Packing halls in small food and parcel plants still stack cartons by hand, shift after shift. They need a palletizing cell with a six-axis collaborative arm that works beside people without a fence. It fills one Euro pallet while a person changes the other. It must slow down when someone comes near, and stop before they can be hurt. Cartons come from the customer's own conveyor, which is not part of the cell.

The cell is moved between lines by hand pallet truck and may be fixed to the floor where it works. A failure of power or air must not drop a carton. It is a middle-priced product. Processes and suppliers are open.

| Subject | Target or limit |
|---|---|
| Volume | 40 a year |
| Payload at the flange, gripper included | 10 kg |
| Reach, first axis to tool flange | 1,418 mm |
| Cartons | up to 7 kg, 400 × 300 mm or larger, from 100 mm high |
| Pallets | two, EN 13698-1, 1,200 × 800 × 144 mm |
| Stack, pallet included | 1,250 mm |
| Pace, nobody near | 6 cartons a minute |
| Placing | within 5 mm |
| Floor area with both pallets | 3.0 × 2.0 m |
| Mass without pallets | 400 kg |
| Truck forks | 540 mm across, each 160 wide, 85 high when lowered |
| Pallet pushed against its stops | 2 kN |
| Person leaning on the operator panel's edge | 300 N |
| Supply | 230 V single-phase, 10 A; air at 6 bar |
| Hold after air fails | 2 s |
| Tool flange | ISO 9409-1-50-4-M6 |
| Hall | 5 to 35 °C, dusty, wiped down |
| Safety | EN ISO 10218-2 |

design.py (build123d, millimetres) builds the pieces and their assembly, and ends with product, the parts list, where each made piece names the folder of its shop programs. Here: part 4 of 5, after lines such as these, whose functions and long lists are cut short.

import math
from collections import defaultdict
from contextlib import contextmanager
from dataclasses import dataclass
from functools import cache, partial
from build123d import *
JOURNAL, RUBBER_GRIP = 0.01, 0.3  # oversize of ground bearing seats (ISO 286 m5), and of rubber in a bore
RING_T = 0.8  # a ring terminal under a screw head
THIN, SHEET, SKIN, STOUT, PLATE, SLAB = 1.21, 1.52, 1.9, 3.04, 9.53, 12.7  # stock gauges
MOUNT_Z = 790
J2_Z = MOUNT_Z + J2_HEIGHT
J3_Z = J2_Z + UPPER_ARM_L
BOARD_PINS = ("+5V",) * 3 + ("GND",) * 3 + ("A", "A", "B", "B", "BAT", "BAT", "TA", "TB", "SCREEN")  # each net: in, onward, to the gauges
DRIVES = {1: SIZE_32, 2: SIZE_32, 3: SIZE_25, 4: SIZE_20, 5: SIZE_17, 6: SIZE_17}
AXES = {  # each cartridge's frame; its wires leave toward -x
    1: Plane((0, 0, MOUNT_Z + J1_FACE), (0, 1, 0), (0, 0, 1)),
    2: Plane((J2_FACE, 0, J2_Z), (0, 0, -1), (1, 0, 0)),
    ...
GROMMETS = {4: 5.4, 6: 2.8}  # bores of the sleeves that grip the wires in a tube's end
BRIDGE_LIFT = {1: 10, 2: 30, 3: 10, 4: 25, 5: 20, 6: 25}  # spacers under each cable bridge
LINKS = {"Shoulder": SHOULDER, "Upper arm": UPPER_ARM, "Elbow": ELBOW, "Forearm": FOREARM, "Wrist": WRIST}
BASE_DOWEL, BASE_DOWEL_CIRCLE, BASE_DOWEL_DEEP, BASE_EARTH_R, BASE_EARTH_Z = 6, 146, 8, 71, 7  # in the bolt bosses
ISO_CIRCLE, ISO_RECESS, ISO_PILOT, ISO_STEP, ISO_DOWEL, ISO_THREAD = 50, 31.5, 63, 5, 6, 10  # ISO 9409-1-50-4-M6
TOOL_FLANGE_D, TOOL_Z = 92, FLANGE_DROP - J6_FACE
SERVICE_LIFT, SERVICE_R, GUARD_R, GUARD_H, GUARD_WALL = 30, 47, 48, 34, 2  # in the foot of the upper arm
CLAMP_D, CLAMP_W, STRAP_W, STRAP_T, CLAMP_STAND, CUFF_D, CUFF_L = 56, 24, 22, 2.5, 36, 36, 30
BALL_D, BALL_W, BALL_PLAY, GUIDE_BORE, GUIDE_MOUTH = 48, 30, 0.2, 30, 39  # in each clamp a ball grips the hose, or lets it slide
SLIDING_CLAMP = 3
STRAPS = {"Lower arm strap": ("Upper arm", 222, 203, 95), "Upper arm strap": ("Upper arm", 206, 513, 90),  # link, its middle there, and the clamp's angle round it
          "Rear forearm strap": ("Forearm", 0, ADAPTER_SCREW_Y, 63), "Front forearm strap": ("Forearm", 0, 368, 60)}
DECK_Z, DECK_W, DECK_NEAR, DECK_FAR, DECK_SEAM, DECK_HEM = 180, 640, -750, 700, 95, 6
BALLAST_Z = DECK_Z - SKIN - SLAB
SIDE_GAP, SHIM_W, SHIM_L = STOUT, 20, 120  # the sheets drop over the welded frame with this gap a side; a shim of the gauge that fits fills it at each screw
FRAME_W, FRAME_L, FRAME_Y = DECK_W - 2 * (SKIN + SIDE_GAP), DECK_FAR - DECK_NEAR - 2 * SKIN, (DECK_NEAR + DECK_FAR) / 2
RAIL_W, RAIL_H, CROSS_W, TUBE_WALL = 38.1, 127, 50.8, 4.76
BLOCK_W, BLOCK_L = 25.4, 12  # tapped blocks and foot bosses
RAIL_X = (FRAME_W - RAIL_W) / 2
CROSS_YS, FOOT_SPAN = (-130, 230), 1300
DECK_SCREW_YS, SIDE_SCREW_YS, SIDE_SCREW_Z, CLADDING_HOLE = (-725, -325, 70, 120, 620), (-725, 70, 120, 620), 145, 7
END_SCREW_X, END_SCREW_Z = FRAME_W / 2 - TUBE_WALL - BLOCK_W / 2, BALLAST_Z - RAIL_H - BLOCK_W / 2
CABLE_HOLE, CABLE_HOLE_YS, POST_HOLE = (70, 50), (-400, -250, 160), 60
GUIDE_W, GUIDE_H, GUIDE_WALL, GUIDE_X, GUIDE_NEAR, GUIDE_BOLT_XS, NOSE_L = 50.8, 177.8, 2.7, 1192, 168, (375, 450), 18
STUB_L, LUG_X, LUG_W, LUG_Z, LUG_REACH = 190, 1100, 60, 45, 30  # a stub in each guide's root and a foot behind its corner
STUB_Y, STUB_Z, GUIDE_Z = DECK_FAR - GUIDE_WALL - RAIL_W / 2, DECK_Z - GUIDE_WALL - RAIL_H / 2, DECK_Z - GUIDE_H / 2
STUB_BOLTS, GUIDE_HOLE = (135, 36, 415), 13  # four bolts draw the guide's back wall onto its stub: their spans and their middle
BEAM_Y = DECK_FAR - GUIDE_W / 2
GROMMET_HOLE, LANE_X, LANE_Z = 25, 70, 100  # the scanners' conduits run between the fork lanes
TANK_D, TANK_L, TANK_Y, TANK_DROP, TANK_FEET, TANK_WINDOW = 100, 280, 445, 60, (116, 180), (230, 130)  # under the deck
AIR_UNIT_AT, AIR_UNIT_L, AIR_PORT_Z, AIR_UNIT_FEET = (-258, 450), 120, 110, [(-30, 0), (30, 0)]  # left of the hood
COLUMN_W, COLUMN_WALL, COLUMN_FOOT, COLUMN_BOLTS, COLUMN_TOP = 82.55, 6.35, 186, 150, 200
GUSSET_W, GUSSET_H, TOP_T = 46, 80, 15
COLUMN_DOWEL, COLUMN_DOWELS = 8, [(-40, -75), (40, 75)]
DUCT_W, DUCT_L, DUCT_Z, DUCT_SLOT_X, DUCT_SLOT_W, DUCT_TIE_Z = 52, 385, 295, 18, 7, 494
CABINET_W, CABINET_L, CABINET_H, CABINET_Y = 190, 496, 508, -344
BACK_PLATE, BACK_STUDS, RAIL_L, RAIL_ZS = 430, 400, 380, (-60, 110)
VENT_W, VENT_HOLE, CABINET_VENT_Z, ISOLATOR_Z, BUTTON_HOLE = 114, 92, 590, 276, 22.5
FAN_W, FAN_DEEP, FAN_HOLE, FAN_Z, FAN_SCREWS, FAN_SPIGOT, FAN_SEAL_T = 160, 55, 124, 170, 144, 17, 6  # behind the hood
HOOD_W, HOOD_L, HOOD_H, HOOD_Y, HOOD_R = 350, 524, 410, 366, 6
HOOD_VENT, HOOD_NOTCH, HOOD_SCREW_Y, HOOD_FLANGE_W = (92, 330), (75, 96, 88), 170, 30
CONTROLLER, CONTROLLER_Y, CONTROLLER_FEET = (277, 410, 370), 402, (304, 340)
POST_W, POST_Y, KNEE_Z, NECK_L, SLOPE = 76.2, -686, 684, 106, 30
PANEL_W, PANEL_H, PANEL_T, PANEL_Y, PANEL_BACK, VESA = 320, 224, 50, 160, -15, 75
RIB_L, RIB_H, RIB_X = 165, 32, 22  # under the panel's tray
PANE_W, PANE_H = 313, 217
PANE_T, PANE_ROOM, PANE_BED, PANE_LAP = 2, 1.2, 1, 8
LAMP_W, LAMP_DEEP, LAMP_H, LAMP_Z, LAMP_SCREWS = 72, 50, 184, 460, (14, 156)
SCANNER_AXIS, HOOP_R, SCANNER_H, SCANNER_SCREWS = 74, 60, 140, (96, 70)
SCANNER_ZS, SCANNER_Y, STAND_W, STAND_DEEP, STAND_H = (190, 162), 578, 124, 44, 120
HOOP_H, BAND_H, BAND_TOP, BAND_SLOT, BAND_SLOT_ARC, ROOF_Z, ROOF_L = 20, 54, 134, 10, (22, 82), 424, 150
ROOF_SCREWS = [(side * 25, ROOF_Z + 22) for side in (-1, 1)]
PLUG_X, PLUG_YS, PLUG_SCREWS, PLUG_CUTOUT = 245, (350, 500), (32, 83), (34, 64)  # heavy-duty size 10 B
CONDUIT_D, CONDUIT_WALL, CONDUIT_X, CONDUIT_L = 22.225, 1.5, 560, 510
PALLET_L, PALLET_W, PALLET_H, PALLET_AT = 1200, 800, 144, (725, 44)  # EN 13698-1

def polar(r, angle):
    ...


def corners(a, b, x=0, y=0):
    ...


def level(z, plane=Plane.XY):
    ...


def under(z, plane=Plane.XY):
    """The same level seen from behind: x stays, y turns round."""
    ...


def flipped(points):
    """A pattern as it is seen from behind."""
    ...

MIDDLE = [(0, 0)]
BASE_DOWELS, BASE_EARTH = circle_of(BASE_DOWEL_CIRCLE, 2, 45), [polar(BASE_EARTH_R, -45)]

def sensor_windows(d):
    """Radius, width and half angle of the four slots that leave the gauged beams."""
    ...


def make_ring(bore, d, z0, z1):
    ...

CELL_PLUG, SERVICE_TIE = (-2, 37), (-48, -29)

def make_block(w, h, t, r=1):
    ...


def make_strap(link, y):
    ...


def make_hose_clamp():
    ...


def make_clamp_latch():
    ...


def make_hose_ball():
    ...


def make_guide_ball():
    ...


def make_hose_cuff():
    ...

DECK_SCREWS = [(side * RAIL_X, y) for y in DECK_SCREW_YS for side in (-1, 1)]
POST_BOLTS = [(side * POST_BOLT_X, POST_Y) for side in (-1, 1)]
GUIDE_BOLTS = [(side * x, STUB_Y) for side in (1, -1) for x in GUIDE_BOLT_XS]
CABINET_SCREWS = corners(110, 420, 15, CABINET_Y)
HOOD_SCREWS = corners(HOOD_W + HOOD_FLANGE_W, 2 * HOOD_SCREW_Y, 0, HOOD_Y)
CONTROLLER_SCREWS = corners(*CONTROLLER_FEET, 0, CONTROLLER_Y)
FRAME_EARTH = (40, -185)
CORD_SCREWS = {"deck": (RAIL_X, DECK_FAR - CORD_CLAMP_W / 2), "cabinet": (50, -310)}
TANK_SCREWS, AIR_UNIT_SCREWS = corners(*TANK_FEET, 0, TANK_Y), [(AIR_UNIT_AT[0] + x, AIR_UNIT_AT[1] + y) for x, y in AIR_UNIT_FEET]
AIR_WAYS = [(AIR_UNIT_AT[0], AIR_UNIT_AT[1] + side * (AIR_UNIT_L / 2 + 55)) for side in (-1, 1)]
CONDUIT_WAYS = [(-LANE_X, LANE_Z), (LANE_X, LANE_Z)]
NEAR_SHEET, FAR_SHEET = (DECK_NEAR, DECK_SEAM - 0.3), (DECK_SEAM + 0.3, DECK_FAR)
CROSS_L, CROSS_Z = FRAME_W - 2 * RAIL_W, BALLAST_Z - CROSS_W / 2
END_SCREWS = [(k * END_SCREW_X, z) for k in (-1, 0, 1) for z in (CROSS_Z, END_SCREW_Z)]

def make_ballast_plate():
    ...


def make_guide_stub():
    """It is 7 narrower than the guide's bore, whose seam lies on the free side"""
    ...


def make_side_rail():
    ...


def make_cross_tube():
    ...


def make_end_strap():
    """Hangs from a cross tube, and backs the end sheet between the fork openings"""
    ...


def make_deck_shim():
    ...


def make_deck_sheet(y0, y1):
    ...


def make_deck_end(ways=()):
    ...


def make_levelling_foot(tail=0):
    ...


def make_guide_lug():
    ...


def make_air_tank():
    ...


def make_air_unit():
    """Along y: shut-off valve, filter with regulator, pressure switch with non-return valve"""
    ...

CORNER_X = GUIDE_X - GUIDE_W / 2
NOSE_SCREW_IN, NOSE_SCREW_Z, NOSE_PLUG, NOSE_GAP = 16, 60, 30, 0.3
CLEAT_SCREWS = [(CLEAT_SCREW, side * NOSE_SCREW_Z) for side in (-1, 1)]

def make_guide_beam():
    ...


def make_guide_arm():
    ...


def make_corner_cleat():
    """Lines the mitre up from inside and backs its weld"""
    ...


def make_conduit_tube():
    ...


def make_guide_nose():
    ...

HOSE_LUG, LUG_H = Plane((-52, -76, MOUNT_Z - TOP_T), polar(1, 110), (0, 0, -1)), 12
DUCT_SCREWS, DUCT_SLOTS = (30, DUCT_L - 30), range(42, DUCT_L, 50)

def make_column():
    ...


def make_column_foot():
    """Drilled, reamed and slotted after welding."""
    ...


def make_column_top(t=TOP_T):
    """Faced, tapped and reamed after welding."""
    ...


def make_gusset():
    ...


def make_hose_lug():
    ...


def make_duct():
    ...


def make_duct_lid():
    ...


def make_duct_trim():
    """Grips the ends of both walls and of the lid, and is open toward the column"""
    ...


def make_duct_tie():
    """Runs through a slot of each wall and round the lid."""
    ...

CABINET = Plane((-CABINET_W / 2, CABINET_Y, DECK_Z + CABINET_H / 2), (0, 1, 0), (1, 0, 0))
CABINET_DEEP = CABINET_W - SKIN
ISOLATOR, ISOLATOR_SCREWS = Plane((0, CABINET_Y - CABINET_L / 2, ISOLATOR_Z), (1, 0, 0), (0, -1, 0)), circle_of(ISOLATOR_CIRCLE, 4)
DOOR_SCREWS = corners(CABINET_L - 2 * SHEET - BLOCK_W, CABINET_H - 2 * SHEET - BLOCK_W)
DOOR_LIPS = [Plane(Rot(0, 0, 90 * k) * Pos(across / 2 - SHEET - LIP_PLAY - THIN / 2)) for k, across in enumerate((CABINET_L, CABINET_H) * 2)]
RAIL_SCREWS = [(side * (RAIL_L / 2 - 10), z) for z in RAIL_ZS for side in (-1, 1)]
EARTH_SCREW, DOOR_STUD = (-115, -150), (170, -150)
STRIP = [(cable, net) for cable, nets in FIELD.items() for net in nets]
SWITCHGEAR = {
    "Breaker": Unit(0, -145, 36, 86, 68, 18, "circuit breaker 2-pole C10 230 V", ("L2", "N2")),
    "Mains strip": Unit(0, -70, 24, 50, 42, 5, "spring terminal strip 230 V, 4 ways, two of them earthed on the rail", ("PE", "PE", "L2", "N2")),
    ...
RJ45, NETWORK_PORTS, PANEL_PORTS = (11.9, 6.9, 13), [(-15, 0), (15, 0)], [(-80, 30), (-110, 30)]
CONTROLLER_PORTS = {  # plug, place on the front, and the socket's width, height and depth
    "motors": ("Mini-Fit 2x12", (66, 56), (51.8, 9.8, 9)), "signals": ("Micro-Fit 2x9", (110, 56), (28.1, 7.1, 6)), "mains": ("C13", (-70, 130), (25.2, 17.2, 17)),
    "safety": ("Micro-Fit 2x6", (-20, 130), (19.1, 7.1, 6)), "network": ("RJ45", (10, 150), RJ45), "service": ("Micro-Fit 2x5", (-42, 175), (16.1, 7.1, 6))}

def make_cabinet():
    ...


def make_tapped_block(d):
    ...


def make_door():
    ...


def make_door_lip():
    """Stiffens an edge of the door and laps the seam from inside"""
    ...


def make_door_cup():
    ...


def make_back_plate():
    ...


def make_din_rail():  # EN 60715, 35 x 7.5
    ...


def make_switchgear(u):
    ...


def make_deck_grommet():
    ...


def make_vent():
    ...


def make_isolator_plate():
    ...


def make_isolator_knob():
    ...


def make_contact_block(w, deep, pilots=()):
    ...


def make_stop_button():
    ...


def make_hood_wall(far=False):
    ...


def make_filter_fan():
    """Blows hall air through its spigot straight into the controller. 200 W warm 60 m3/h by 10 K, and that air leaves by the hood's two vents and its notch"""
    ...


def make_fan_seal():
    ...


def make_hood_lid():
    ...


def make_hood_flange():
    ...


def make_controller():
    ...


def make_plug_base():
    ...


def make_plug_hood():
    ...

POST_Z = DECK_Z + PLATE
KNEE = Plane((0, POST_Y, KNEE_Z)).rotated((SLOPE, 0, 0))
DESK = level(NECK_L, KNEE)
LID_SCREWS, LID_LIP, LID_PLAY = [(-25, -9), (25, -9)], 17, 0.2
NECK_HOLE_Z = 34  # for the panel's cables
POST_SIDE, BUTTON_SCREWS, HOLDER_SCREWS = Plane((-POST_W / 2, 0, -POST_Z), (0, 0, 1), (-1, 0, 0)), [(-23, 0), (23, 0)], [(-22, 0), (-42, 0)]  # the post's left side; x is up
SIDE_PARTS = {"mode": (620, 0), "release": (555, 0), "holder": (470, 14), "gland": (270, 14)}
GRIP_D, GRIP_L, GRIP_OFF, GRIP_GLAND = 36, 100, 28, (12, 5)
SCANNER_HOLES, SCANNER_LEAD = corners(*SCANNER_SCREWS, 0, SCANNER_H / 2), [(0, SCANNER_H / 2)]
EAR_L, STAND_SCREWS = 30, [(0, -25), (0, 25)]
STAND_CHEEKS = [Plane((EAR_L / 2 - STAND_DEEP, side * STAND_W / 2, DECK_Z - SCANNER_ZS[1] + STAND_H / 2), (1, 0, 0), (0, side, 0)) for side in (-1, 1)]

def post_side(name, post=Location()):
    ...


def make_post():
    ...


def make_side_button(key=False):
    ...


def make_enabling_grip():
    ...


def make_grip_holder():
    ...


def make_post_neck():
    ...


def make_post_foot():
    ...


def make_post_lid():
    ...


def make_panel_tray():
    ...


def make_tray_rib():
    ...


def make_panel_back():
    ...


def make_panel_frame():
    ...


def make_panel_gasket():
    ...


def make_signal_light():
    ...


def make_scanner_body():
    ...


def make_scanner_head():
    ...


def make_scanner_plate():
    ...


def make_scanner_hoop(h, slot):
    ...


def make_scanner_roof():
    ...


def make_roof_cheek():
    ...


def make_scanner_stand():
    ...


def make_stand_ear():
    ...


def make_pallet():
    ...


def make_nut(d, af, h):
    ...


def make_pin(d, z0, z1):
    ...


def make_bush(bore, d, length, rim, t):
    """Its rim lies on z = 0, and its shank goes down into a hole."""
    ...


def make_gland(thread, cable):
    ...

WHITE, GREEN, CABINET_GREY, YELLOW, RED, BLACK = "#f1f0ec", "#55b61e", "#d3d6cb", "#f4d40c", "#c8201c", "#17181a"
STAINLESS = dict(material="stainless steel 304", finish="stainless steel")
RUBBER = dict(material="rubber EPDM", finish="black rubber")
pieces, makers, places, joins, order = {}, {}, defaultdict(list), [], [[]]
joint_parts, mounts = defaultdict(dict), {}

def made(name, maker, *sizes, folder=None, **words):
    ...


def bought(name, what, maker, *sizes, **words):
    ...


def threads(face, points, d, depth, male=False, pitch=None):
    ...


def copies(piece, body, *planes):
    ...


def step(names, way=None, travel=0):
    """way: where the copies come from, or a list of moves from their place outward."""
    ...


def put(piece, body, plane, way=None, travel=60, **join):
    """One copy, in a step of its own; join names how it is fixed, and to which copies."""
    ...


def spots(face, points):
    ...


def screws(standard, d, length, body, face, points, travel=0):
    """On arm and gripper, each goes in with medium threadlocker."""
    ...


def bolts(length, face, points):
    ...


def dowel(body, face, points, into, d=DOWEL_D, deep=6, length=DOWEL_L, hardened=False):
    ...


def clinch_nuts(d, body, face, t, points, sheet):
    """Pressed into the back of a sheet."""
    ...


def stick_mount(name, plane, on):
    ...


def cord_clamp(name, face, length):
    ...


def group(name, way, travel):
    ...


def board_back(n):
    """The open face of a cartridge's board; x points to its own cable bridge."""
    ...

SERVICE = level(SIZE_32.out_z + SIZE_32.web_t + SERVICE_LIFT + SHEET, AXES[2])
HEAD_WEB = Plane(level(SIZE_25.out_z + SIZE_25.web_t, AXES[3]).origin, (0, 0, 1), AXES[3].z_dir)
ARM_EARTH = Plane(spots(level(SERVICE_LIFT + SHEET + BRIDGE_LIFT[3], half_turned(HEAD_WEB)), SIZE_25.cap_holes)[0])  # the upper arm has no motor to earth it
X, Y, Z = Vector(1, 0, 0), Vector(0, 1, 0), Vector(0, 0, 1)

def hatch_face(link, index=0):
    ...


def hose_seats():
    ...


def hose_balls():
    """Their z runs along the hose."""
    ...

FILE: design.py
def build_straps():
    kit = "hose clamp with swivel ball and hook-and-loop strap"
    webbing, nylon = dict(material="fabric", finish="black rubber", grams=15), dict(material="PA6", finish="black plastic")
    clamp = bought("Hose clamp", kit, make_hose_clamp, **nylon, grams=35)
    latch = bought("Clamp latch", kit, make_clamp_latch, material="PA6", finish=f"{RED} plastic", grams=2)
    top = TOOL_Z - ISO_STEP - 12
    straps = [(bought(name, kit, make_strap, LINKS[link], y, **webbing), link.lower(), LINKS[link].frame, f"{link}-1") for name, (link, _, y, _) in STRAPS.items()]
    straps.append((bought("Flange strap", kit, make_ring, TOOL_FLANGE_D, TOOL_FLANGE_D + 2 * STRAP_T, top - STRAP_W, top, **webbing), "tool", AXES[6], "Tool flange-1"))
    for k, ((strap, body, frame, link), seat, middle) in enumerate(zip(straps, hose_seats(), hose_balls()), 1):
        order[-1].append({"put": copies(strap, body, frame), "in_place": "wound"})
        joins.append([f"{strap}-1", link, "tie"])  # pulled tight through the clamp's foot and closed by hook and loop
        name, maker = ("Guide ball", make_guide_ball) if k == SLIDING_CLAMP else ("Hose ball", make_hose_ball)
        ball, = copies(bought(name, kit, maker, **nylon, grams=20), body, middle)
        mounts[f"clamp {k}"] = ball, middle
        step([*copies(clamp, body, seat), *copies(latch, body, seat), ball], seat.x_dir, 20)
    put(bought("Hose cuff", kit, make_hose_cuff, **RUBBER, grams=10), "tool", level(BALL_W / 2, middle), -Z, 5)


DECK_MOUNTS = {  # cross tube and place, all between the fork lanes
    "service lane": (1, -75), "mains lane": (1, -45), "deck lane": (1, -15), "gripper lane": (1, 15), "cord lane": (1, 45),
    "left lane": (2, -LANE_X), "air lane": (2, 0), "right lane": (2, LANE_X), "left exit": (3, -LANE_X), "right exit": (3, LANE_X)}
PLATE_MOUNTS = {  # what crosses a fork lane is tied up under the plate, between the cross tubes
    "feed right": (130, 300), "feed left": (-130, 300), "store": (-140, 590), "conveyor tie": (140, 440), "switch tie": (-170, 345)}


def round_grommet(face, into):
    grommet = bought("Round grommet", f"rubber grommet for a {GROMMET_HOLE} mm hole", make_bush, 20, GROMMET_HOLE + 2 * RUBBER_GRIP, TUBE_WALL + 1, 30, 1.5, **RUBBER, grams=2)
    put(grommet, "cell", face, face.z_dir, 15, press=into)


def build_deck():
    frame = dict(material="mild steel S235", finish="dark grey paint")
    plate = put(made("Ballast plate", make_ballast_plate, **frame), "cell", level(BALLAST_Z))
    rails = [put(made("Side rail", make_side_rail, **frame), "cell", Pos(side * RAIL_X, FRAME_Y, BALLAST_Z - RAIL_H / 2), -Z, weld=plate) for side in (-1, 1)]  # MAG fillets
    cross_ys = (FRAME_Y - (FRAME_L - CROSS_W) / 2, *CROSS_YS, FRAME_Y + (FRAME_L - CROSS_W) / 2)
    for y, turn in zip(cross_ys, (0, 0, 0, 180)):
        put(made("Cross tube", make_cross_tube, **frame), "cell", Location((0, y, CROSS_Z), turn), -Z, 140, weld=[*rails, plate])
    feet, boss_z = corners(2 * RAIL_X, FOOT_SPAN, 0, FRAME_Y), BALLAST_Z - RAIL_H - BLOCK_L
    for x, y in feet:
        put(made("Foot boss", make_tapped_block, 10, **frame), "cell", Pos(x, y, boss_z), -Z, 20, weld=rails[x > 0])
    ends = {side: Plane((0, FRAME_Y - side * FRAME_L / 2, 0), X * side, -Y * side) for side in (1, -1)}
    for (side, end), tube in zip(ends.items(), ("Cross tube-1", "Cross tube-4")):
        strap = put(made("End strap", make_end_strap, **frame), "cell", spots(level(-BLOCK_L - TUBE_WALL, end), [(0, END_SCREW_Z)])[0], -Z, 20, weld=tube)
        for x, z in END_SCREWS:
            if (x, z) != (0, CROSS_Z):
                block = made("End block", make_tapped_block, 5, folder="corner_block", **frame)
                put(block, "cell", spots(level(-BLOCK_L, end), [(x, z)])[0], end.z_dir, 20, weld=rails[x * side > 0] if x else strap)
    for side, rail in zip((-1, 1), rails):
        put(made("Guide stub", make_guide_stub, **frame), "cell", Plane((side * FRAME_W / 2, STUB_Y, STUB_Z), X * side), X * side, 20, weld=rail)
    stick_mount("under post", Plane((0, -540, BALLAST_Z), Y, -Z), plate)
    for name, (k, x) in DECK_MOUNTS.items():
        stick_mount(name, Plane((x, cross_ys[k], CROSS_Z - CROSS_W / 2), Y, -Z), f"Cross tube-{k + 1}")
    for name, at in PLATE_MOUNTS.items():
        stick_mount(name, Plane((*at, BALLAST_Z), X, -Z), plate)
    stem = dict(material="steel", finish="zinc steel", threads=threads(level(65), MIDDLE, 10, 50, True))
    foot = bought("Levelling foot", "levelling foot M10 x 50, 36 mm pad with non-slip rubber sole", make_levelling_foot, grams=110, **stem)
    anchor = bought("Anchor foot", "levelling foot M10 x 50, 36 mm pad with a lug for a floor anchor", make_levelling_foot, 40, grams=145, **stem)
    nut = bought("Lock nut M10", "ISO4035 M10", make_nut, 10, 16, 5)
    for k, at in enumerate(feet):
        with group(f"foot {k + 1}", -Z, 45):
            put(foot, "cell", Pos(*at))
            put(nut, "cell", Pos(*at, boss_z - 5), Z, 50)
    put(made("Near deck sheet", make_deck_sheet, *NEAR_SHEET, **STAINLESS), "cell", Plane.XY, Z, 200)
    put(made("Far deck sheet", make_deck_sheet, *FAR_SHEET, **STAINLESS), "cell", Plane.XY, Z, 200)
    screws("ISO7380", 5, 10, "cell", level(DECK_Z), DECK_SCREWS)
    cord_clamp("deck clamp", Plane((*CORD_SCREWS["deck"], DECK_Z), Y), 12)
    cord_clamp("cabinet clamp", Plane((*CORD_SCREWS["cabinet"], BALLAST_Z), -Y, -Z), 10)
    for name, side in (("right rise", 1), ("left rise", -1)):  # hold the conduits above the fork openings
        stick_mount(name, Plane((side * 215, BEAM_Y + 10, DECK_Z)), "Far deck sheet-1")
    for side, name, ways in ((1, "Deck end", ()), (-1, "Far deck end", CONDUIT_WAYS)):
        flank, points, end = Plane((side * FRAME_W / 2, 0, SIDE_SCREW_Z), Y * side, X * side), [(side * y, 0) for y in SIDE_SCREW_YS], ends[side]
        step(copies(made("Deck shim", make_deck_shim, **STAINLESS), "cell", *spots(flank, points)), -Z, 160)
        screws("ISO7380", 5, 12, "cell", level(SIDE_GAP + SKIN, flank), points)
        sheet = put(made(name, make_deck_end, ways, **STAINLESS), "cell", end, end.z_dir, 20)
        for at in spots(level(SKIN, end), ways):
            round_grommet(Plane(at), sheet)
        screws("ISO7380", 5, 10, "cell", level(SKIN, end), END_SCREWS)
    for side, name in ((1, "right"), (-1, "left")):
        corner = (side * CORNER_X, BEAM_Y, GUIDE_Z)
        with group(f"{name} guide", X * side, STUB_L + 10):
            beam = put(made("Guide beam", make_guide_beam, **STAINLESS), "cell", Plane(corner, X * side, Z * side))
            with group(f"{name} guide arm", -Y, 70):
                arm = put(made("Guide arm", make_guide_arm, **STAINLESS), "cell", Plane(corner, Y, -Z * side), weld=beam)  # TIG
                put(made("Corner cleat", make_corner_cleat, **STAINLESS), "cell", Plane(corner, Y, -Z * side), Y, 70)
                screws("ISO7380", 4, 8, "cell", Plane((side * GUIDE_X, *corner[1:]), Y, X * side), CLEAT_SCREWS)
            put(made("Guide lug", make_guide_lug, **STAINLESS), "cell", Pos(side * LUG_X, DECK_FAR), Y, 20, weld=beam)
            cheeks = [Plane(SCANNERS[name].location * face.location) for face in STAND_CHEEKS]
            for cheek in cheeks:
                put(made("Stand ear", make_stand_ear, **STAINLESS), "cell", level(-STOUT - TUBE_WALL, cheek), Z, 20, weld=arm)
            put(made("Scanner stand", make_scanner_stand, **STAINLESS), "cell", SCANNERS[name], X * side)
            for cheek in cheeks:
                screws("ISO7380", 5, 8, "cell", cheek, STAND_SCREWS)
            mouth = Plane((side * CONDUIT_X, BEAM_Y, DECK_Z + CONDUIT_D / 2), Y, X * side)
            tube = put(made("Conduit tube", make_conduit_tube, **STAINLESS), "cell", mouth, Z, weld=beam)
            bush = bought("Conduit bush", "rubber end grommet for a 19 mm bore", make_bush, 17, CONDUIT_D - 2 * (CONDUIT_WALL - RUBBER_GRIP), 10, 22, 2, **RUBBER, grams=1)
            put(bush, "cell", level(CONDUIT_L, mouth), mouth.z_dir, 15, press=tube)
            put(made("Guide nose", make_guide_nose, material="PETG", finish="#f5711c plastic"), "cell", Plane((corner[0], GUIDE_NEAR - NOSE_GAP, corner[2]), Y, Z), -Y, 50)
            y = GUIDE_NEAR + NOSE_SCREW_IN
            screws("TAPPING", 3.5, 13, "cell", level(DECK_Z), [(corner[0], y)])
            screws("TAPPING", 3.5, 13, "cell", Plane((side * GUIDE_X, y, corner[2]), Z, X * side), [(k * NOSE_SCREW_Z, 0) for k in (-1, 0, 1)])
        at = (side * LUG_X, DECK_FAR + LUG_REACH)
        with group(f"{name} anchor foot", -Z, 30):  # bolted to the floor on site, so that neither a pallet's knock nor J1's braking shifts the cell
            put(anchor, "cell", Pos(*at))
            put(nut, "cell", Pos(*at, LUG_Z - TUBE_WALL - 5), Z, 40)
        put(nut, "cell", Pos(*at, LUG_Z), Z, 25)
    bolts(20, Plane((0, DECK_FAR, GUIDE_Z), X, Y), [(side * x, z) for side in (1, -1) for x, z in corners(*STUB_BOLTS)])
    bolts(20, level(DECK_Z), GUIDE_BOLTS)
    plug = "modular heavy-duty connector size 10 B"
    for y in PLUG_YS:
        put(bought("Plug base", plug, make_plug_base, material="aluminium", finish="#8d9296 paint", grams=150), "cell", Pos(PLUG_X, y, DECK_Z), Z, 20)
        screws("ISO4762", 4, 16, "cell", level(DECK_Z + 4), corners(*PLUG_SCREWS, PLUG_X, y))
        put(bought("Plug hood", plug, make_plug_hood, material="aluminium", finish="#a9aeb2 paint", grams=190), "cell", Pos(PLUG_X, y, DECK_Z), Z, 30)


def build_air():
    unit = "air service unit: lockable shut-off valve, filter, regulator 6 bar, pressure switch 24 V and non-return valve"
    put(bought("Air unit", unit, make_air_unit, material="aluminium", finish="#9a9ea2 paint", grams=900), "cell", Pos(*AIR_UNIT_AT, DECK_Z), Z, 20)
    screws("ISO4762", 5, 16, "cell", level(DECK_Z + 3), AIR_UNIT_SCREWS)
    for at in AIR_WAYS:
        round_grommet(Plane((*at, DECK_Z)), "Ballast plate-1")
    put(bought("Air tank", "compressed air reservoir 2 l, 16 bar", make_air_tank, **STAINLESS, grams=1700), "cell", Pos(0, TANK_Y, BALLAST_Z - TANK_DROP), -Z, 30)
    screws("ISO4762", 6, 12, "cell", under(BALLAST_Z - 3), flipped(TANK_SCREWS))


def build_column():
    dowel("cell", level(DECK_Z), COLUMN_DOWELS, "Ballast plate-1", COLUMN_DOWEL, 13, 24)
    with group("column", Z, 40):  # TIG fillets
        foot = put(made("Column foot", make_column_foot, **STAINLESS), "cell", level(DECK_Z))
        tube = put(made("Column", make_column, **STAINLESS), "cell", level(DECK_Z + SLAB), Z, weld=foot)
        top = put(made("Column top", make_column_top, **STAINLESS), "cell", level(MOUNT_Z - TOP_T), Z, weld=tube)
        for plate, z, up in ((foot, DECK_Z + SLAB, Z), (top, MOUNT_Z - TOP_T, -Z)):
            for way in (X, Y, -X, -Y):
                put(made("Gusset", make_gusset, **STAINLESS), "cell", Plane(way * (COLUMN_W / 2) + Z * z, way, way.cross(up)), way, 70, weld=[tube, plate])
        put(made("Hose lug", make_hose_lug, **STAINLESS), "cell", HOSE_LUG, -Z, 20, weld=top)
    bolts(30, level(DECK_Z + SLAB), corners(COLUMN_BOLTS, COLUMN_BOLTS))
    duct, trunking = Plane((COLUMN_W / 2, 0, DUCT_Z)), dict(material="steel", finish="zinc steel")
    put(bought("Cable duct", "slotted steel trunking 50 x 50 with lid", make_duct, grams=440, **trunking), "cell", duct, X, 70)
    for name, z in zip(("foot clamp", "head clamp"), DUCT_SCREWS):  # their screws hold the duct too
        cord_clamp(name, Plane(duct.origin + (1, 0, z), Z, X), 10)
    for name, z in (("duct foot", 60), ("duct head", DUCT_L - 60)):
        stick_mount(name, Plane(duct.origin + (1, 14, z), Z, X), "Cable duct-1")
    for name, z in (("motors tie", 684), ("signals tie", 662)):
        stick_mount(name, Plane((-COLUMN_W / 2, 0, z), Y, -X), tube)


def build_cabinet():
    paint = dict(material="steel DC01", finish=f"{CABINET_GREY} paint")
    block = made("Corner block", make_tapped_block, 5, material="mild steel S235", finish=f"{CABINET_GREY} paint")
    with group("cabinet", Z, 30):
        tray = put(made("Cabinet", make_cabinet, **paint), "cell", CABINET)
        for at in spots(level(SHEET, CABINET), corners(BACK_STUDS, BACK_STUDS)) + spots(level(CABINET_DEEP - BLOCK_L, CABINET), DOOR_SCREWS):
            put(block, "cell", at, X, 200, weld=tray)
    screws("ISO4762", 6, 12, "cell", level(DECK_Z + SHEET), CABINET_SCREWS)
    grommet = bought("Deck grommet", f"rubber grommet for a {CABLE_HOLE[0]} x {CABLE_HOLE[1]} opening", make_deck_grommet, **RUBBER, grams=10)
    for y, z in zip(CABLE_HOLE_YS, (SHEET, SHEET, 0)):
        put(grommet, "cell", Pos(0, y, DECK_Z + z), Z, 25, press="Ballast plate-1")
    screws("ISO4762", 5, 16, "cell", level(DECK_Z + SHEET + RING_T), [FRAME_EARTH])
    with group("back plate", X, 200):
        plate = put(made("Back plate", make_back_plate, material="galvanised steel DX51D", finish="zinc steel"), "cell", level(-SKIN, GEAR_FACE))
        clinch_nuts(4, "cell", GEAR_FACE, SKIN, [*RAIL_SCREWS, EARTH_SCREW], plate)
    screws("ISO7380", 5, 10, "cell", GEAR_FACE, corners(BACK_STUDS, BACK_STUDS))
    rail = bought("DIN rail", f"top-hat rail EN 60715 35 x 7.5, {RAIL_L} long", make_din_rail, material="steel", finish="zinc steel", grams=135)
    rails = step(copies(rail, "cell", *spots(GEAR_FACE, [(0, z) for z in RAIL_ZS])), X, 200)
    screws("ISO7380", 4, 8, "cell", level(1, GEAR_FACE), RAIL_SCREWS)
    for name, u in SWITCHGEAR.items():
        unit = bought(name, u.what, make_switchgear, u, material="PC V0", finish=f"{YELLOW if 'safety' in u.what else '#9a9ea2'} plastic", grams=round(u.w * u.h * u.deep / 1400, -1))
        put(unit, "cell", spots(GEAR_FACE, [(u.x, RAIL_ZS[u.rail])])[0], X, 200, snap=rails[u.rail])
    screws("ISO7380", 4, 8, "cell", level(RING_T, GEAR_FACE), [EARTH_SCREW])
    for name, at in CABINET_MOUNTS.items():
        stick_mount(name, Plane(GEAR_FACE.from_local_coords(at), Z, X), "Back plate-1")
    for name, at in (("motors loop", (-4, -196)), ("signals loop", (4, -220))):
        stick_mount(name, Plane((*at, DECK_Z + CABINET_H), polar(1, -15)), tray)
    end = Plane((0, CABINET_Y - CABINET_L / 2, 0), X, -Y)
    put(vent(), "cell", spots(end, [(0, CABINET_VENT_Z)])[0], -Y, 25, snap=tray)
    switch = "rotary isolator switch 2-pole 230 V 20 A with earth terminal, for four-screw front mounting"
    put(bought("Isolator plate", switch, make_isolator_plate, material="PC V0", finish=f"{YELLOW} plastic", grams=40), "cell", ISOLATOR, -Y, 20)
    put(bought("Isolator block", switch, make_contact_block, 48, 60, ISOLATOR_SCREWS, material="PC V0", finish="#9a9ea2 plastic", grams=110), "cell", level(-SHEET, ISOLATOR), Y, 20)
    screws("TAPPING", 3.5, 13, "cell", level(3, ISOLATOR), ISOLATOR_SCREWS, 45)
    put(bought("Isolator knob", switch, make_isolator_knob, material="PC V0", finish=f"{RED} plastic", grams=20), "cell", ISOLATOR, -Y, 15)
    controller = ("robot controller 230 V 1000 W with six servo amplifiers, brake outputs with manual release, teach mode, a monitored fan output, "
                  "safe stop, speed, axis limits, zones and torque off")
    put(bought("Controller", controller, make_controller, material="steel", finish="#3a3d41 paint", grams=20000), "cell", Pos(0, CONTROLLER_Y, DECK_Z), Z, 30)
    screws("ISO4762", 6, 16, "cell", level(DECK_Z + 3), CONTROLLER_SCREWS)

def vent():
    return bought("Vent", f"snap-in filter grille for a {VENT_HOLE} mm cut-out", make_vent, material="ABS", finish="#cfd1cf plastic", grams=70)


def close_cabinets():
    put(bought("Duct lid", pieces["Cable duct"]["bought"], make_duct_lid, material="steel", finish="zinc steel", grams=230), "cell", Pos(COLUMN_W / 2, 0, DUCT_Z), X, 30)
    trim = bought("Duct trim", "rubber edge protection clip for 50 x 50 trunking", make_duct_trim, **RUBBER, grams=6)
    for z, way in ((DUCT_Z, -Z), (DUCT_Z + DUCT_L, Z)):
        put(trim, "cell", Plane((COLUMN_W / 2, 0, z), X, way), way, 10, clamp="Cable duct-1")
    tie = bought("Duct tie", "cable tie 4.8 x 200", make_duct_tie, material="PA6", finish="black plastic", grams=1, flexible=True)
    order[-1].append({"put": copies(tie, "cell", Pos(COLUMN_W / 2, 0, DUCT_TIE_Z)), "in_place": "tied"})
    joins.append([f"{tie}-1", "Duct lid-1", "tie"])
    with group("door", X, 30):
        door = put(made("Cabinet door", make_door, material="steel DC01", finish=f"{CABINET_GREY} paint"), "cell", level(CABINET_DEEP, CABINET))
        for edge in DOOR_LIPS:  # spot welded every 60 before painting, with the flat electrode outside
            edge = Plane(level(CABINET_DEEP, CABINET).location * edge.location)
            put(made("Door lip", make_door_lip, material="steel DC01", finish=f"{CABINET_GREY} paint"), "cell", edge, -X, 15, weld=door)
        put(bought("Earth stud", "STUD M4x10", make_pin, 4, 0, 10, finish=f"{CABINET_GREY} paint"), "cell", level(-SKIN, DOOR_EARTH), X, 15, press=door)
        put(bought("Earth nut", "ISO10511 M4", make_nut, 4, 7, 5), "cell", level(RING_T, DOOR_EARTH), -X, 15)
    cup = bought("Door cup", "square cup washer M5, 22 mm", make_door_cup, material="PA6", finish="#bfc2b8 plastic", grams=1)
    step(copies(cup, "cell", *spots(level(CABINET_W, CABINET), DOOR_SCREWS)), X, 10)
    screws("ISO7380", 5, 10, "cell", level(CABINET_W + 1, CABINET), DOOR_SCREWS)
    with group("hood", Z, 390):  # TIG seams, ground flush
        walls = [put(made("Hood wall", make_hood_wall, **STAINLESS), "cell", Pos(0, HOOD_Y, DECK_Z))]
        walls.append(put(made("Far hood wall", make_hood_wall, True, **STAINLESS), "cell", Location((0, HOOD_Y, DECK_Z), 180), -X, weld=walls[0]))
        put(made("Hood lid", make_hood_lid, **STAINLESS), "cell", Pos(0, HOOD_Y, DECK_Z + HOOD_H - SHEET), Z, weld=walls)
        for side, wall in zip((1, -1), walls):
            put(made("Hood flange", make_hood_flange, **STAINLESS), "cell", Plane((side * HOOD_W / 2, HOOD_Y, DECK_Z), X * side), X * side, 20, weld=wall)
        clinch_nuts(4, "cell", FAN, SHEET, corners(FAN_SCREWS, FAN_SCREWS), walls[1])
    for side, wall in zip((1, -1), walls):
        put(vent(), "cell", Plane((side * HOOD_VENT[0], HOOD_Y - side * HOOD_L / 2, DECK_Z + HOOD_VENT[1]), X * side, -Y * side), -Y * side, 25, snap=wall)
    screws("ISO4762", 6, 16, "cell", level(DECK_Z + SKIN), HOOD_SCREWS)
    with group("fan", Y, 45):
        fan = put(bought("Filter fan", "surface-mounted filter fan 24 V 8 W, 60 m3/h, with guard and lead", make_filter_fan, material="ABS V0", finish="#cfd1cf plastic", grams=520), "cell", FAN)
        put(made("Fan seal", make_fan_seal, material="foam", finish="black rubber"), "cell", under(-FAN_SPIGOT, FAN), -Y, 20, glue=fan)
    screws("ISO7380", 4, 10, "cell", level(4, FAN), corners(FAN_SCREWS, FAN_SCREWS))


FAN = Plane((0, HOOD_Y + HOOD_L / 2, DECK_Z + FAN_Z), -X, Y)
GEAR_FACE = level(SHEET + BLOCK_L + SKIN, CABINET)
DOOR_EARTH = Plane(CABINET.from_local_coords((*DOOR_STUD, CABINET_DEEP)), Y, -X)
CABINET_MOUNTS = {"mains loom": (-110, 10), "loom": (20, 10), "mains drop": (-80, -175), "post drop": (-35, -165), "deck drop": (70, -165), "gripper drop": (116, -165)}
POST_FRONT = POST_Y - POST_W / 2
SCANNERS = {"near": Plane((0, POST_FRONT - STOUT, SCANNER_ZS[0]), -Y), "right": Plane((GUIDE_X, SCANNER_Y, SCANNER_ZS[1]), X), "left": Plane((-GUIDE_X, SCANNER_Y, SCANNER_ZS[1]), -X)}
ON_POST = {name: post_side(name, Pos(0, POST_Y, POST_Z)) for name in SIDE_PARTS}
GRIP = Plane(level(GRIP_OFF, ON_POST["holder"]).origin, -X, Z)
PANEL = Plane(DESK.from_local_coords((0, PANEL_Y, PANEL_BACK)), X, DESK.z_dir)


def build_post():
    with group("post", Z, 30):  # TIG fillets
        foot = put(made("Post foot", make_post_foot, **STAINLESS), "cell", Pos(0, POST_Y, DECK_Z))
        post = put(made("Post", make_post, **STAINLESS), "cell", Pos(0, POST_Y, POST_Z), Z, weld=foot)
        neck = put(made("Post neck", make_post_neck, **STAINLESS), "cell", KNEE, Z, weld=post)
        tray = put(made("Panel tray", make_panel_tray, **STAINLESS), "cell", DESK, DESK.y_dir, weld=neck)
        for at in spots(DESK, [(-RIB_X, 0), (RIB_X, 0)]):
            put(made("Tray rib", make_tray_rib, **STAINLESS), "cell", at, DESK.y_dir, 40, weld=tray)
        put(made("Scanner seat", make_scanner_plate, **STAINLESS), "cell", Plane((0, POST_FRONT, SCANNER_ZS[0]), -Y), -Y, weld=post)
        round_grommet(Plane(KNEE.from_local_coords((0, POST_W / 2, NECK_HOLE_Z)), X, KNEE.y_dir), neck)
    bolts(25, level(POST_Z), POST_BOLTS)
    stop, top = "emergency stop button 22 mm, two break contacts 24 V", level(2 * SKIN, DESK)
    with group("stop button", DESK.z_dir, 70):
        put(made("Post lid", make_post_lid, **STAINLESS), "cell", DESK)
        put(bought("Stop collar", stop, make_ring, BUTTON_HOLE, 60, 0, 1, material="PC", finish=f"{YELLOW} plastic", grams=3), "cell", top, DESK.z_dir, 10)
        put(bought("Stop button", stop, make_stop_button, material="PC", finish=f"{RED} plastic", grams=45, threads=threads(Plane.XY, MIDDLE, 22, 13, True, 1)), "cell", level(1, top), DESK.z_dir, 20)
        put(bought("Stop contacts", stop, make_contact_block, 34, 44, material="PC", finish="black plastic", grams=40, threads=threads(Plane.XY, MIDDLE, 22, 15, pitch=1)), "cell", level(SKIN, DESK), -DESK.z_dir, 25)
    for side in (1, -1):
        screws("ISO7380", 4, 8, "cell", Plane(DESK.origin + X * (side * (POST_W / 2 + LID_PLAY + SKIN)), DESK.y_dir * side, X * side), LID_SCREWS)
    panel = "12 inch touch panel 24 V 20 W"
    step([*copies(bought("Panel back", panel, make_panel_back, material="aluminium", finish="#b4b6b4 paint", grams=1500, threads=threads(under(0), corners(VESA, VESA), 4, 9)), "cell", PANEL),
          *copies(bought("Panel bumper", panel, make_block, PANEL_W - 2, PANEL_H - 2, 16, 8, material="ABS", finish="#1668d8 plastic", grams=400), "cell", level(PANEL_T - 26, PANEL)),
          *copies(bought("Panel frame", panel, make_panel_frame, material="aluminium", finish="aluminium", grams=400), "cell", level(PANEL_T - 10, PANEL)),
          *copies(bought("Panel gasket", panel, make_panel_gasket, material="rubber EPDM", finish="black rubber", grams=9), "cell", level(PANEL_T - PANE_T - PANE_BED, PANEL)),
          *copies(bought("Panel glass", panel, make_block, PANE_W, PANE_H, PANE_T, 3, material="glass", finish="#1c222b plastic", grams=340), "cell", level(PANEL_T - PANE_T, PANEL))], DESK.z_dir, 60)
    joins.extend([f"Panel {a}-1", f"Panel {b}-1", "glue"] for a, b in (("back", "bumper"), ("bumper", "frame"), ("frame", "gasket"), ("gasket", "glass")))  # bonded by the panel's maker
    screws("ISO7380", 4, 10, "cell", under(-STOUT, PANEL), corners(VESA, VESA), 45)
    put(bought("Signal light", "wall signal light, three LED tiers 24 V 3 W", make_signal_light, material="PC", finish="white plastic", grams=300), "cell", Pos(0, POST_FRONT, LAMP_Z), -Y, 20)
    screws("ISO4762", 4, 12, "cell", Plane((0, POST_FRONT - 8, LAMP_Z), X, -Y), [(0, z) for z in LAMP_SCREWS])
    mode = bought("Mode switch", "surface-mounted key switch 24 V, run and teach, two contacts", make_side_button, True, material="PC", finish="black plastic", grams=60)
    release = bought("Release button", "surface-mounted push button 24 V, one make contact", make_side_button, material="PC", finish="black plastic", grams=40)
    for piece, name in ((mode, "mode"), (release, "release")):
        put(piece, "cell", ON_POST[name], -X, 20)
        screws("ISO7380", 4, 8, "cell", level(4, ON_POST[name]), BUTTON_SCREWS)
    put(bought("Cable gland M12", "cable gland M12 x 1.5, nickel-plated", make_gland, *GRIP_GLAND, material="brass", finish="chrome", grams=15,
               threads=threads(Plane.XY, MIDDLE, GRIP_GLAND[0], 8, True)), "cell", ON_POST["gland"], -X, 20)
    holder = put(bought("Grip holder", f"holder clip for a {GRIP_D} mm grip switch", make_grip_holder, material="PA6", finish="black plastic", grams=12), "cell", ON_POST["holder"], -X, 20)
    screws("ISO7380", 4, 8, "cell", level(4, ON_POST["holder"]), HOLDER_SCREWS)
    put(bought("Enabling grip", "three-position enabling grip switch 24 V, two channels, with M12 socket", make_enabling_grip, material="PA6", finish="black plastic", grams=200),
        "cell", GRIP, -X, 50, snap=holder)


def build_scanners():
    guard, scanner = dict(material="mild steel S235", finish=f"{BLACK} paint"), "safety laser scanner 24 V 8 W, 275 degrees, warning field and two switched field sets"
    for name, at in SCANNERS.items():
        with group(f"{name} scanner", at.x_dir, 40):
            back = put(made("Guard plate", make_scanner_plate, **guard), "cell", at)
            put(made("Guard hoop", make_scanner_hoop, HOOP_H, 0, **guard), "cell", level(2, at), at.x_dir, 20, weld=back)  # MAG
            put(made("Guard band", make_scanner_hoop, BAND_H, BAND_SLOT, **guard), "cell", level(BAND_TOP - BAND_H, at), at.x_dir, 20, weld=back)
            step([*copies(bought("Scanner body", scanner, make_scanner_body, material="aluminium", finish=f"{YELLOW} paint", grams=800,
                                 threads=threads(level(STOUT + 12, Plane.YZ), SCANNER_HOLES, 5, 12)), "cell", at),
                  *copies(bought("Scanner head", scanner, make_scanner_head, material="PC", finish="black plastic", grams=700), "cell", *spots(at, [(SCANNER_AXIS + 0.1, 0)]))], Z, 135)
        for pair in (SCANNER_HOLES[::3], SCANNER_HOLES[1:3]):
            screws("ISO4762", 5, 16, "cell", Plane(at.origin - at.x_dir * STOUT, -at.y_dir, -at.x_dir), pair)
    with group("roof", -Y, 160):
        roof = put(made("Guard roof", make_scanner_roof, **guard), "cell", Plane((0, POST_FRONT, 0), -Y))
        for side in (1, -1):
            put(made("Roof cheek", make_roof_cheek, **guard), "cell", Plane((side * (HOOP_R - STOUT / 2), POST_FRONT, 0), -Y), X * side, 20, weld=roof)
    screws("ISO7380", 4, 8, "cell", Plane((0, POST_FRONT - STOUT, 0), X, -Y), ROOF_SCREWS)


def lay_pallet():
    pallet = put(bought("Pallet", "Euro pallet 1200 x 800", make_pallet, material="pine", finish="pine", grams=24000, prop=True), "cell", Pos(*PALLET_AT), -Y, 1400)
    put(bought("Slip sheet", "kraft slip sheet 1200 x 800", make_block, PALLET_W, PALLET_L, 2, 3, material="card", finish="#dcc9a5 paint", grams=600, prop=True),
        "cell", Pos(*PALLET_AT, PALLET_H), Z, rests=pallet)


def placed(piece):
    return [place * makers[piece]() for place in places[piece]]


# ================================================================ wiring
# 230 V, 10 A: cord > isolator > breaker > controller (1000 W) and 24 V supply (72 W). Harnesses Cord, Cabinet mains, Earth and Mains.
# 200 V servo: one amplifier in the controller for each motor, by the Motor cable and the six looms. MOTOR_WIRES gives the steady amps; peaks are twice that.
# Each cartridge has a loom of its own, threaded on the bench. Two plug pairs under each hatch join it to the next, so that a cartridge comes out with no wire unpinned.
# Earth: each motor has its own wire, and one more runs through the motor plugs from lug to lug, screwed to the base and to every link.
# 24 V, 0.5 A each: six brake outputs of the controller, by the Signal cable and the looms; its fan output, by the Fan lead.
# 5 V, 0.4 A: controller > six encoder boards in a chain, with RS-485 on a screened twisted pair; each board reads its rotor and its torque gauges in two channels.
# 3 V: two cells keep the boards counting turns without mains.
# 24 V, 3 A: supply > terminal strip > safety controller, IO module, scanners, panel, air and vacuum switches and conveyor. Harnesses Cabinet loom, Post, Deck and Gripper.
# Its 0 V is earthed at one point, by the Earth link (PELV, EN 60204-1), so an earth fault pulls the supply down and stops the cell.
# The stop button and the three scanners reach the safety controller in two channels. A warning field slows the arm (SLOW). The stop button or a protective field
# ramps it down on its motors (HALT) and stops the conveyor (SAFE); 0.5 s later the torque goes off and the brakes close (STO).
# Only RESET lifts a stop. It comes through the conveyor's plug from the button on the line's control post, 3.3 m or more from J1: outside every field, with the cell in view.
# With the mode key at teach (TEACH) the scanners are muted, and the arm moves at 250 mm/s at most while the enabling grip is held at its middle position.
# With the torque off, the release button and the grip together open the brake of the one axis chosen on the panel; its shorted windings let it sink slowly.
# SIDE tells which pallet place the arm is locked out of; that side's scanner then takes its smaller field set, and its pallet is changed while the other is stacked.
# The IO module switches the lamp, the gripper's valves and the conveyor. Air, 6 bar: near deck plug > air unit > tank > hose along the arm > valves > ejector and blow-off.
# Without 24 V the ejector runs. Without plant air the tank feeds it for 3 s, in which the carton is set down, and its non-return valve then shuts the vacuum in.
MOTOR_WIRES = {1: ("AWG20", 3), 2: ("AWG20", 3), 3: ("AWG22", 1.8), 4: ("AWG24", 0.9), 5: ("AWG24", 0.6), 6: ("AWG24", 0.6)}
PHASES = {"U": "red", "V": "white", "W": "black"}
BUS = {"+5V": ("AWG26", "red", 0.4), "GND": ("AWG26", "black", 0.4), "BAT": ("AWG28", "orange", 0.01)}
PAIR, PAIR_CORES = dict(kind="2x0.05 screened twisted pair robot cable", d=1.7), {"A": "blue", "B": "white"}  # miniature, in PTFE
ARM_WIRE = "flex PTFE 600 V"  # fine-stranded for twist; signal wires too are insulated for the motors' voltage
CORE_COLOURS = ("brown", "white", "blue", "black", "grey", "pink", "violet", "orange", "red", "green", "yellow")
MAINS_COLOURS = {"L": "brown", "N": "blue", "P": "green-yellow"}
TRUNK_R = {1: 4.8, 2: 4.4, 3: 4, 4: 3.7, 5: 3.4, 6: 3}  # half the bundle on each cable bridge
PORTS = {"motors": 1, "signals": -1}  # the two plug pairs ahead of each loom, and the side on which each lies
PLUG_PAIRS = {2: (10, 20, 22), 3: (10, 18, 20), 4: (-8, 16, 24), 5: (12, 20, 9), 6: (12, 14, 18)}  # their place: toward the cable bridge, aside, and above its tie
JOINED_AFTER = {2: "@J2 cartridge", 3: "@service plate", 4: "@J4 cartridge", 5: "@J5 cartridge", 6: "@J6 cartridge"}
LOOPS = {  # branches that pass through a tie and turn back behind it: their way, measured from the tie
    "board 1": [(-3, -10, 0), (-14, -16, 0), (-26, -2, 0), (-22, 35, 0)], "board 3": [(-2, -10, 1), (-9, -15, 2), (-16, -4, 3), (-14, 25, 2)],
    "motor 3": [(-3, -10, 8), (-5, 0, 22)], "brake 3": [(-3, -10, -8), (-4, 0, -22)], "elbow earth": [(-5, -12, -2), (-16, -14, -4), (-23, 4, -4)],
    "gauges 3": [(-2, 3, 11), (-12, 5, 14), (-21, 5, 0)]}
FREE_LENGTHS = {  # of each run, by the end or hold that it leads to
    "Gripper": {"mouth": 133, "clamp 1": 1109, "clamp 2": 324, "clamp 4": 1105, "clamp 5": 910, "duct head": 267, "duct foot": 590, "cross tube": 290, "hose tie": 388, "hose end": 45,
        "valve inlet": 85, "valve": 69, "vacuum switch": 115, "air": 67, "air lane": 385, "valve terminals": 145,
        "vacuum switch terminals": 150},
    "Air supply": {"plant": 650},
    "Conveyor": {"plant": 500},
    "J1 loom": {"motor 1": 95, "brake 1": 85, "board 1": 122, "feed bridge": 230, "gauges 1": 85, "base earth": 50, "shoulder earth": 85, "base socket 1": 130,
        "base socket 2": 130, "motors 1": 80, "signals 1": 60, "motors 2": 56, "signals 2": 61},
    "J2 loom": {"motor 2": 110, "brake 2": 100, "board 2": 122, "service tie": 275, "feed bridge": 644, "gauges 2": 240, "cells": 145, "upper arm earth": 32,
        "motors 2": 70, "signals 2": 75, "motors 3": 46, "signals 3": 51},
    "J3 loom": {"motor 3": 100, "brake 3": 92, "board 3": 105, "head bridge": 235, "gauges 3": 88, "elbow earth": 85, "motors 3": 60, "signals 3": 65, "motors 4": 85, "signals 4": 85},
    "J4 loom": {"motor 4": 80, "brake 4": 75, "board 4": 110, "grommet": 168, "feed bridge": 335, "gauges 4": 25, "forearm earth": 31, "motors 4": 62, "signals 4": 66,
        "motors 5": 37, "signals 5": 41},
    "J5 loom": {"motor 5": 72, "brake 5": 62, "board 5": 92, "feed bridge": 172, "gauges 5": 42, "wrist earth": 55, "motors 5": 45, "signals 5": 49, "motors 6": 38, "signals 6": 42},
    "J6 loom": {"motor 6": 80, "brake 6": 75, "board 6": 60, "grommet": 148, "gauges 6": 22, "tool plug": 19, "motors 6": 46, "signals 6": 51},
    "Signal cable": {"controller signals": 255, "duct head": 310, "column": 365, "signals": 36, "gland": 275, "loop": 315},
    "Cell lead 1": {"plug": 75},
    "Cell lead 2": {"plug": 55},
    "Cord": {"cabinet clamp": 300, "cross tube": 200, "foot clamp": 650, "head clamp": 327, "deck clamp": 1185, "mains": 440},
    "Fan lead": {"port": 170},
    "Cabinet mains": {"strip": 120, "breaker out": 150, "isolator": 205, "breaker in": 95, "supply": 175},
    "Cabinet loom": {"Power supply": 235, "Safety relay": 180, "IO module": 170, "near strip": 110, "far strip": 145},
    "Mains": {"controller mains": 505, "cross tube": 425, "controller mains terminals": 295},
    "Post": {"module port": 410, "under post": 300, "stop terminals": 135, "lamp terminals": 135, "panel terminals": 140, "near scanner terminals": 150, "foot": 178,
        "middle": 308, "knee": 150, "stop": 105, "panel": 275, "panel port": 285, "lamp": 78, "near scanner": 76, "mode": 160, "release": 100, "grip gland": 105, "grip": 580,
        "service lane": 450, "controller service": 570},
    "Deck": {"module port": 370, "cross tube": 285, "fork": 220, "controller network": 315, "left scanner": 675, "right scanner": 675, "controller safety": 290,
        "right scanner terminals": 165, "left scanner terminals": 145, "safety terminals": 158, "conveyor terminals": 155, "air switch terminals": 170, "right lane": 185,
        "left lane": 170, "left exit": 450, "right exit": 450, "switch tie": 195, "air switch": 285, "left rise": 290, "right rise": 290, "left conduit": 362,
        "right conduit": 362, "conveyor tie": 250, "conveyor": 145},
    "Ejector hose": {"port": 89},
    "Frame earth": {"stud": 220},
    "Door earth": {"stud": 340},
    "Motor cable": {"column": 365, "duct head": 310, "controller motors": 245, "gland": 280, "loop": 280},
    "Tool lead": {"tool plug": 24},
    "Air feed": {"feed right": 165, "feed left": 264, "unit": 315},
    "Air store": {"store": 300, "tank": 200},
    "Blow-off hose": {"port": 120},
}


class Harness(dict):
    def __init__(self, name, after):
        super().__init__(name=name, after=after, ends={}, holds={}, runs=[], wires=[], cables=[])

    def end(self, name, on, by, face, at=(0, 0), **more):
        self["ends"][name] = dict(on=on, by=by, at=face.from_local_coords(at), out=face.z_dir, row=face.x_dir, **more)

    def hold(self, name, at, along, **how):
        self["holds"][name] = dict(at=Vector(at), along=Vector(along), **how)

    def tie(self, mount, r, name=None):
        copy, plane = mounts[mount]
        self.hold(name or mount, plane.from_local_coords((0, 0, 5 + r)), plane.x_dir, tie=copy)

    def run(self, start, stop, *points, frame=Plane.XY, length=0, **words):
        loop = [self["holds"][start]["at"] + offset for offset in LOOPS.get(stop, ())]
        self["runs"].append(dict(via=[start, length or FREE_LENGTHS.get(self["name"], {}).get(stop, 0), *loop, *map(frame.from_local_coords, points), stop], **words))

    def cable(self, kind, start, stop, nets=(), amps=0.3, first_pin=1, **more):
        colours = [MAINS_COLOURS[net[0]] for net in nets] if "PE" in nets else CORE_COLOURS
        cores = [[net, str(k + first_pin), str(k + 1), colours[k], amps * (net != "PE")] for k, net in enumerate(nets)]
        self["cables"].append({"kind": kind, "from": start, "to": stop, **({"cores": cores} if nets else {}), **more})

    def terminals(self, name, unit, side, ways):
        """An end on some ways of a unit's upper (1) or lower (-1) row; gives its middle on the back plate."""
        u = SWITCHGEAR[unit]
        pins = [Vector(u.x + (k - (len(u.nets) - 1) / 2) * u.pitch, RAIL_ZS[u.rail] + side * (u.h - 18) / 2, u.deep - 12) for k in ways]
        middle = (pins[0] + pins[-1]) / 2
        self.end(name, f"{unit}-1", "ferrule", GEAR_FACE, middle, pins={str(k + 1): GEAR_FACE.from_local_coords(p) for k, p in enumerate(pins)})
        return middle

    def from_strip(self, cable, mount, unit="Terminal strip", ways=()):
        p = self.terminals(f"{cable} terminals", unit, -1, ways or [k for k, (name, _) in enumerate(STRIP) if name == cable])
        self.run(mount, f"{cable} terminals", p + (0, -62, 10), p + (0, -28, 38), frame=GEAR_FACE)
        return f"{cable} terminals"

    def controller(self, port, **more):
        plug, at, _ = CONTROLLER_PORTS[port]
        self.end(f"controller {port}", "Controller-1", plug, Plane((0, CONTROLLER_Y - CONTROLLER[1] / 2, DECK_Z), X, -Y), at, **more)
        return f"controller {port}"

    def network_port(self, k, mount, x):
        u = SWITCHGEAR["IO module"]
        at = Vector(u.x + NETWORK_PORTS[k][0], RAIL_ZS[u.rail], u.deep)
        self.end("module port", "IO module-1", "RJ45", GEAR_FACE, at)
        self.run(mount, "module port", (x, -125, 50), (x, -80, 105), (at.X, 60, 135), frame=GEAR_FACE)


def facing(at, out, row=X):
    return Plane(at, row, out)


def board_pin(n, net, k=0):
    return f"board {n}.{BOARD_PINS.index(net) + 1 + k}"


def inline_pair(name, a, b, plug, at, out, row, threaded, **more):
    """threaded: the harnesses whose half is pinned after their wires have passed a tube or gland."""
    for h, other, way in ((a, b, out), (b, a, -out)):
        h["ends"][name] = dict(by=plug, at=at, out=way, row=row, mates=f"{other['name']}.{name}", fitted_in_place=any(h is one for one in threaded), **more)


def over_bridges(n, head=False):
    """The level of the ties behind a cartridge, or in the upper arm's head."""
    face, lift = (HEAD_WEB, SERVICE_LIFT) if head else (board_back(n), BRIDGE_LIFT[n])
    return level(lift + SHEET + TRUNK_R[n], face)


def bridge_tie(h, name, n, face, **more):
    x = DRIVES[n].cap_holes[1][0]
    h.hold(name, face.from_local_coords((-x if name == "feed bridge" else x, 0)), face.x_dir, tie=joint_parts[n][name], **more)


def cartridge_loom(n):
    """What is laid and plugged on the bench."""
    d, axis, parts, face = DRIVES[n], AXES[n], joint_parts[n], over_bridges(n)
    h, x, board = Harness(f"J{n} loom", parts["liner"]), d.cap_holes[1][0], -BRIDGE_LIFT[n] - SHEET - TRUNK_R[n]
    h.end(f"motor {n}", parts["stator"], "Micro-Fit 2x2", under(d.cap_z, axis), (0, -d.terminal_r))
    h.end(f"brake {n}", parts["brake"], "JST PH 2", under(d.brake_z, axis), (0, d.terminal_r))
    h["ends"][f"board {n}"] = dict(board=parts["board"], ref="J1")
    h.end(f"gauges {n}", parts["gauges"], "JST SH 4", facing(axis.from_local_coords((sensor_windows(d)[0] - 2, 0, d.gauge_plug_z)), -axis.x_dir, axis.y_dir), fitted_in_place=True)
    bridge_tie(h, "bridge", n, face)
    for name, side in (("motor", 1), ("brake", -1)):
        h.run("bridge", f"{name} {n}", (x / 4, side * 0.6 * d.terminal_r, 0), (0, side * d.terminal_r, board + 3), frame=face, cover="twisted")
    h.run("bridge", f"board {n}", (-d.tube_d / 2 - 8 * (f"board {n}" in LOOPS), 0, 1), frame=face, cover="twisted")
    if n in GROMMETS:
        h.hold("grommet", level(d.out_z - 5, axis).origin, axis.z_dir, by=parts["grommet"], after=parts["grommet"])
    return h


def lay_looms(looms):
    """From each tube to the next joint, with the branches to gauges, cells and earth lugs."""
    for n, after in JOINED_AFTER.items():
        if "feed bridge" in joint_parts[n]:
            bridge_tie(looms[n - 1], "feed bridge", n, over_bridges(n, n == 3), after=after)
    bridge_tie(looms[3], "head bridge", 3, over_bridges(3, True), after=joint_parts[3]["head bridge"])
    looms[2].hold("service tie", SERVICE.from_local_coords((*SERVICE_TIE, TRUNK_R[2])), SERVICE.x_dir, tie="Service plate-1", after=JOINED_AFTER[3])
    for n, front, *points in ((1, "feed bridge", (-5, -14, 10)), (2, "service tie", (14, 0, 12), (0, -10, 38), (-20, -20, 48)), (3, "head bridge", (8, 12, 15)),
                              (4, "grommet", (8, 0, 6)), (5, "feed bridge", (7, 3, 10)), (6, "grommet", (7, 0, 5.5))):
        d = DRIVES[n]
        tube = [level(z, AXES[n]).origin for z in (d.board_z + 4, d.out_z - (16 if n in GROMMETS else 2))]
        looms[n].run("bridge", front, *tube, *map(SERVICE.from_local_coords, ((-4, -9, -14), (-17, -21, 3)) * (n == 2)))
        looms[n].run(front, f"gauges {n}", *points, frame=level(d.out_z, AXES[n]), cover="twisted")
    looms[2].run("service tie", "feed bridge", (226, -22, J2_Z + 150), (192, 0, J3_Z - 130), cover="braid")
    looms[4].run("grommet", "feed bridge", cover="braid")
    looms[2].end("cells", "Cell connector-1", "JST PH 2", level(8, SERVICE), (CELL_PLUG[0] + 8, CELL_PLUG[1]), fitted_in_place=True, after="Cell connector-1")
    looms[2].run("service tie", "cells", (-62, -29, 14), (-52, -20, 30), (-38, 20, 28), (-6, 35, 24), frame=SERVICE, cover="twisted")
    lug = Vector(*BASE_EARTH[0], MOUNT_Z + BASE_EARTH_Z)
    looms[1].end("base earth", "Base-1", "ring M4", facing(lug, (-lug.X, -lug.Y, 0), -Z), after="@J1 cartridge")
    looms[1].run("bridge", "base earth")
    looms[2].end("upper arm earth", joint_parts[3]["earth post"], "ring M3", facing(ARM_EARTH.origin, Y + Z, X), fitted_in_place=True, after=JOINED_AFTER[3])
    looms[2].run("feed bridge", "upper arm earth")
    for n, (name, link) in enumerate(LINKS.items(), 1):
        if ear := link.hatches[0].earth:
            rim = hatch_face(link)
            lug = rim.from_local_coords(ear)
            looms[n].end(f"{name.lower()} earth", f"{name}-1", "ring M3", facing(lug, rim.origin - lug, rim.z_dir), fitted_in_place=n != 3, after=JOINED_AFTER[n + 1])
            looms[n].run("bridge" if n == 3 else "feed bridge", f"{name.lower()} earth")
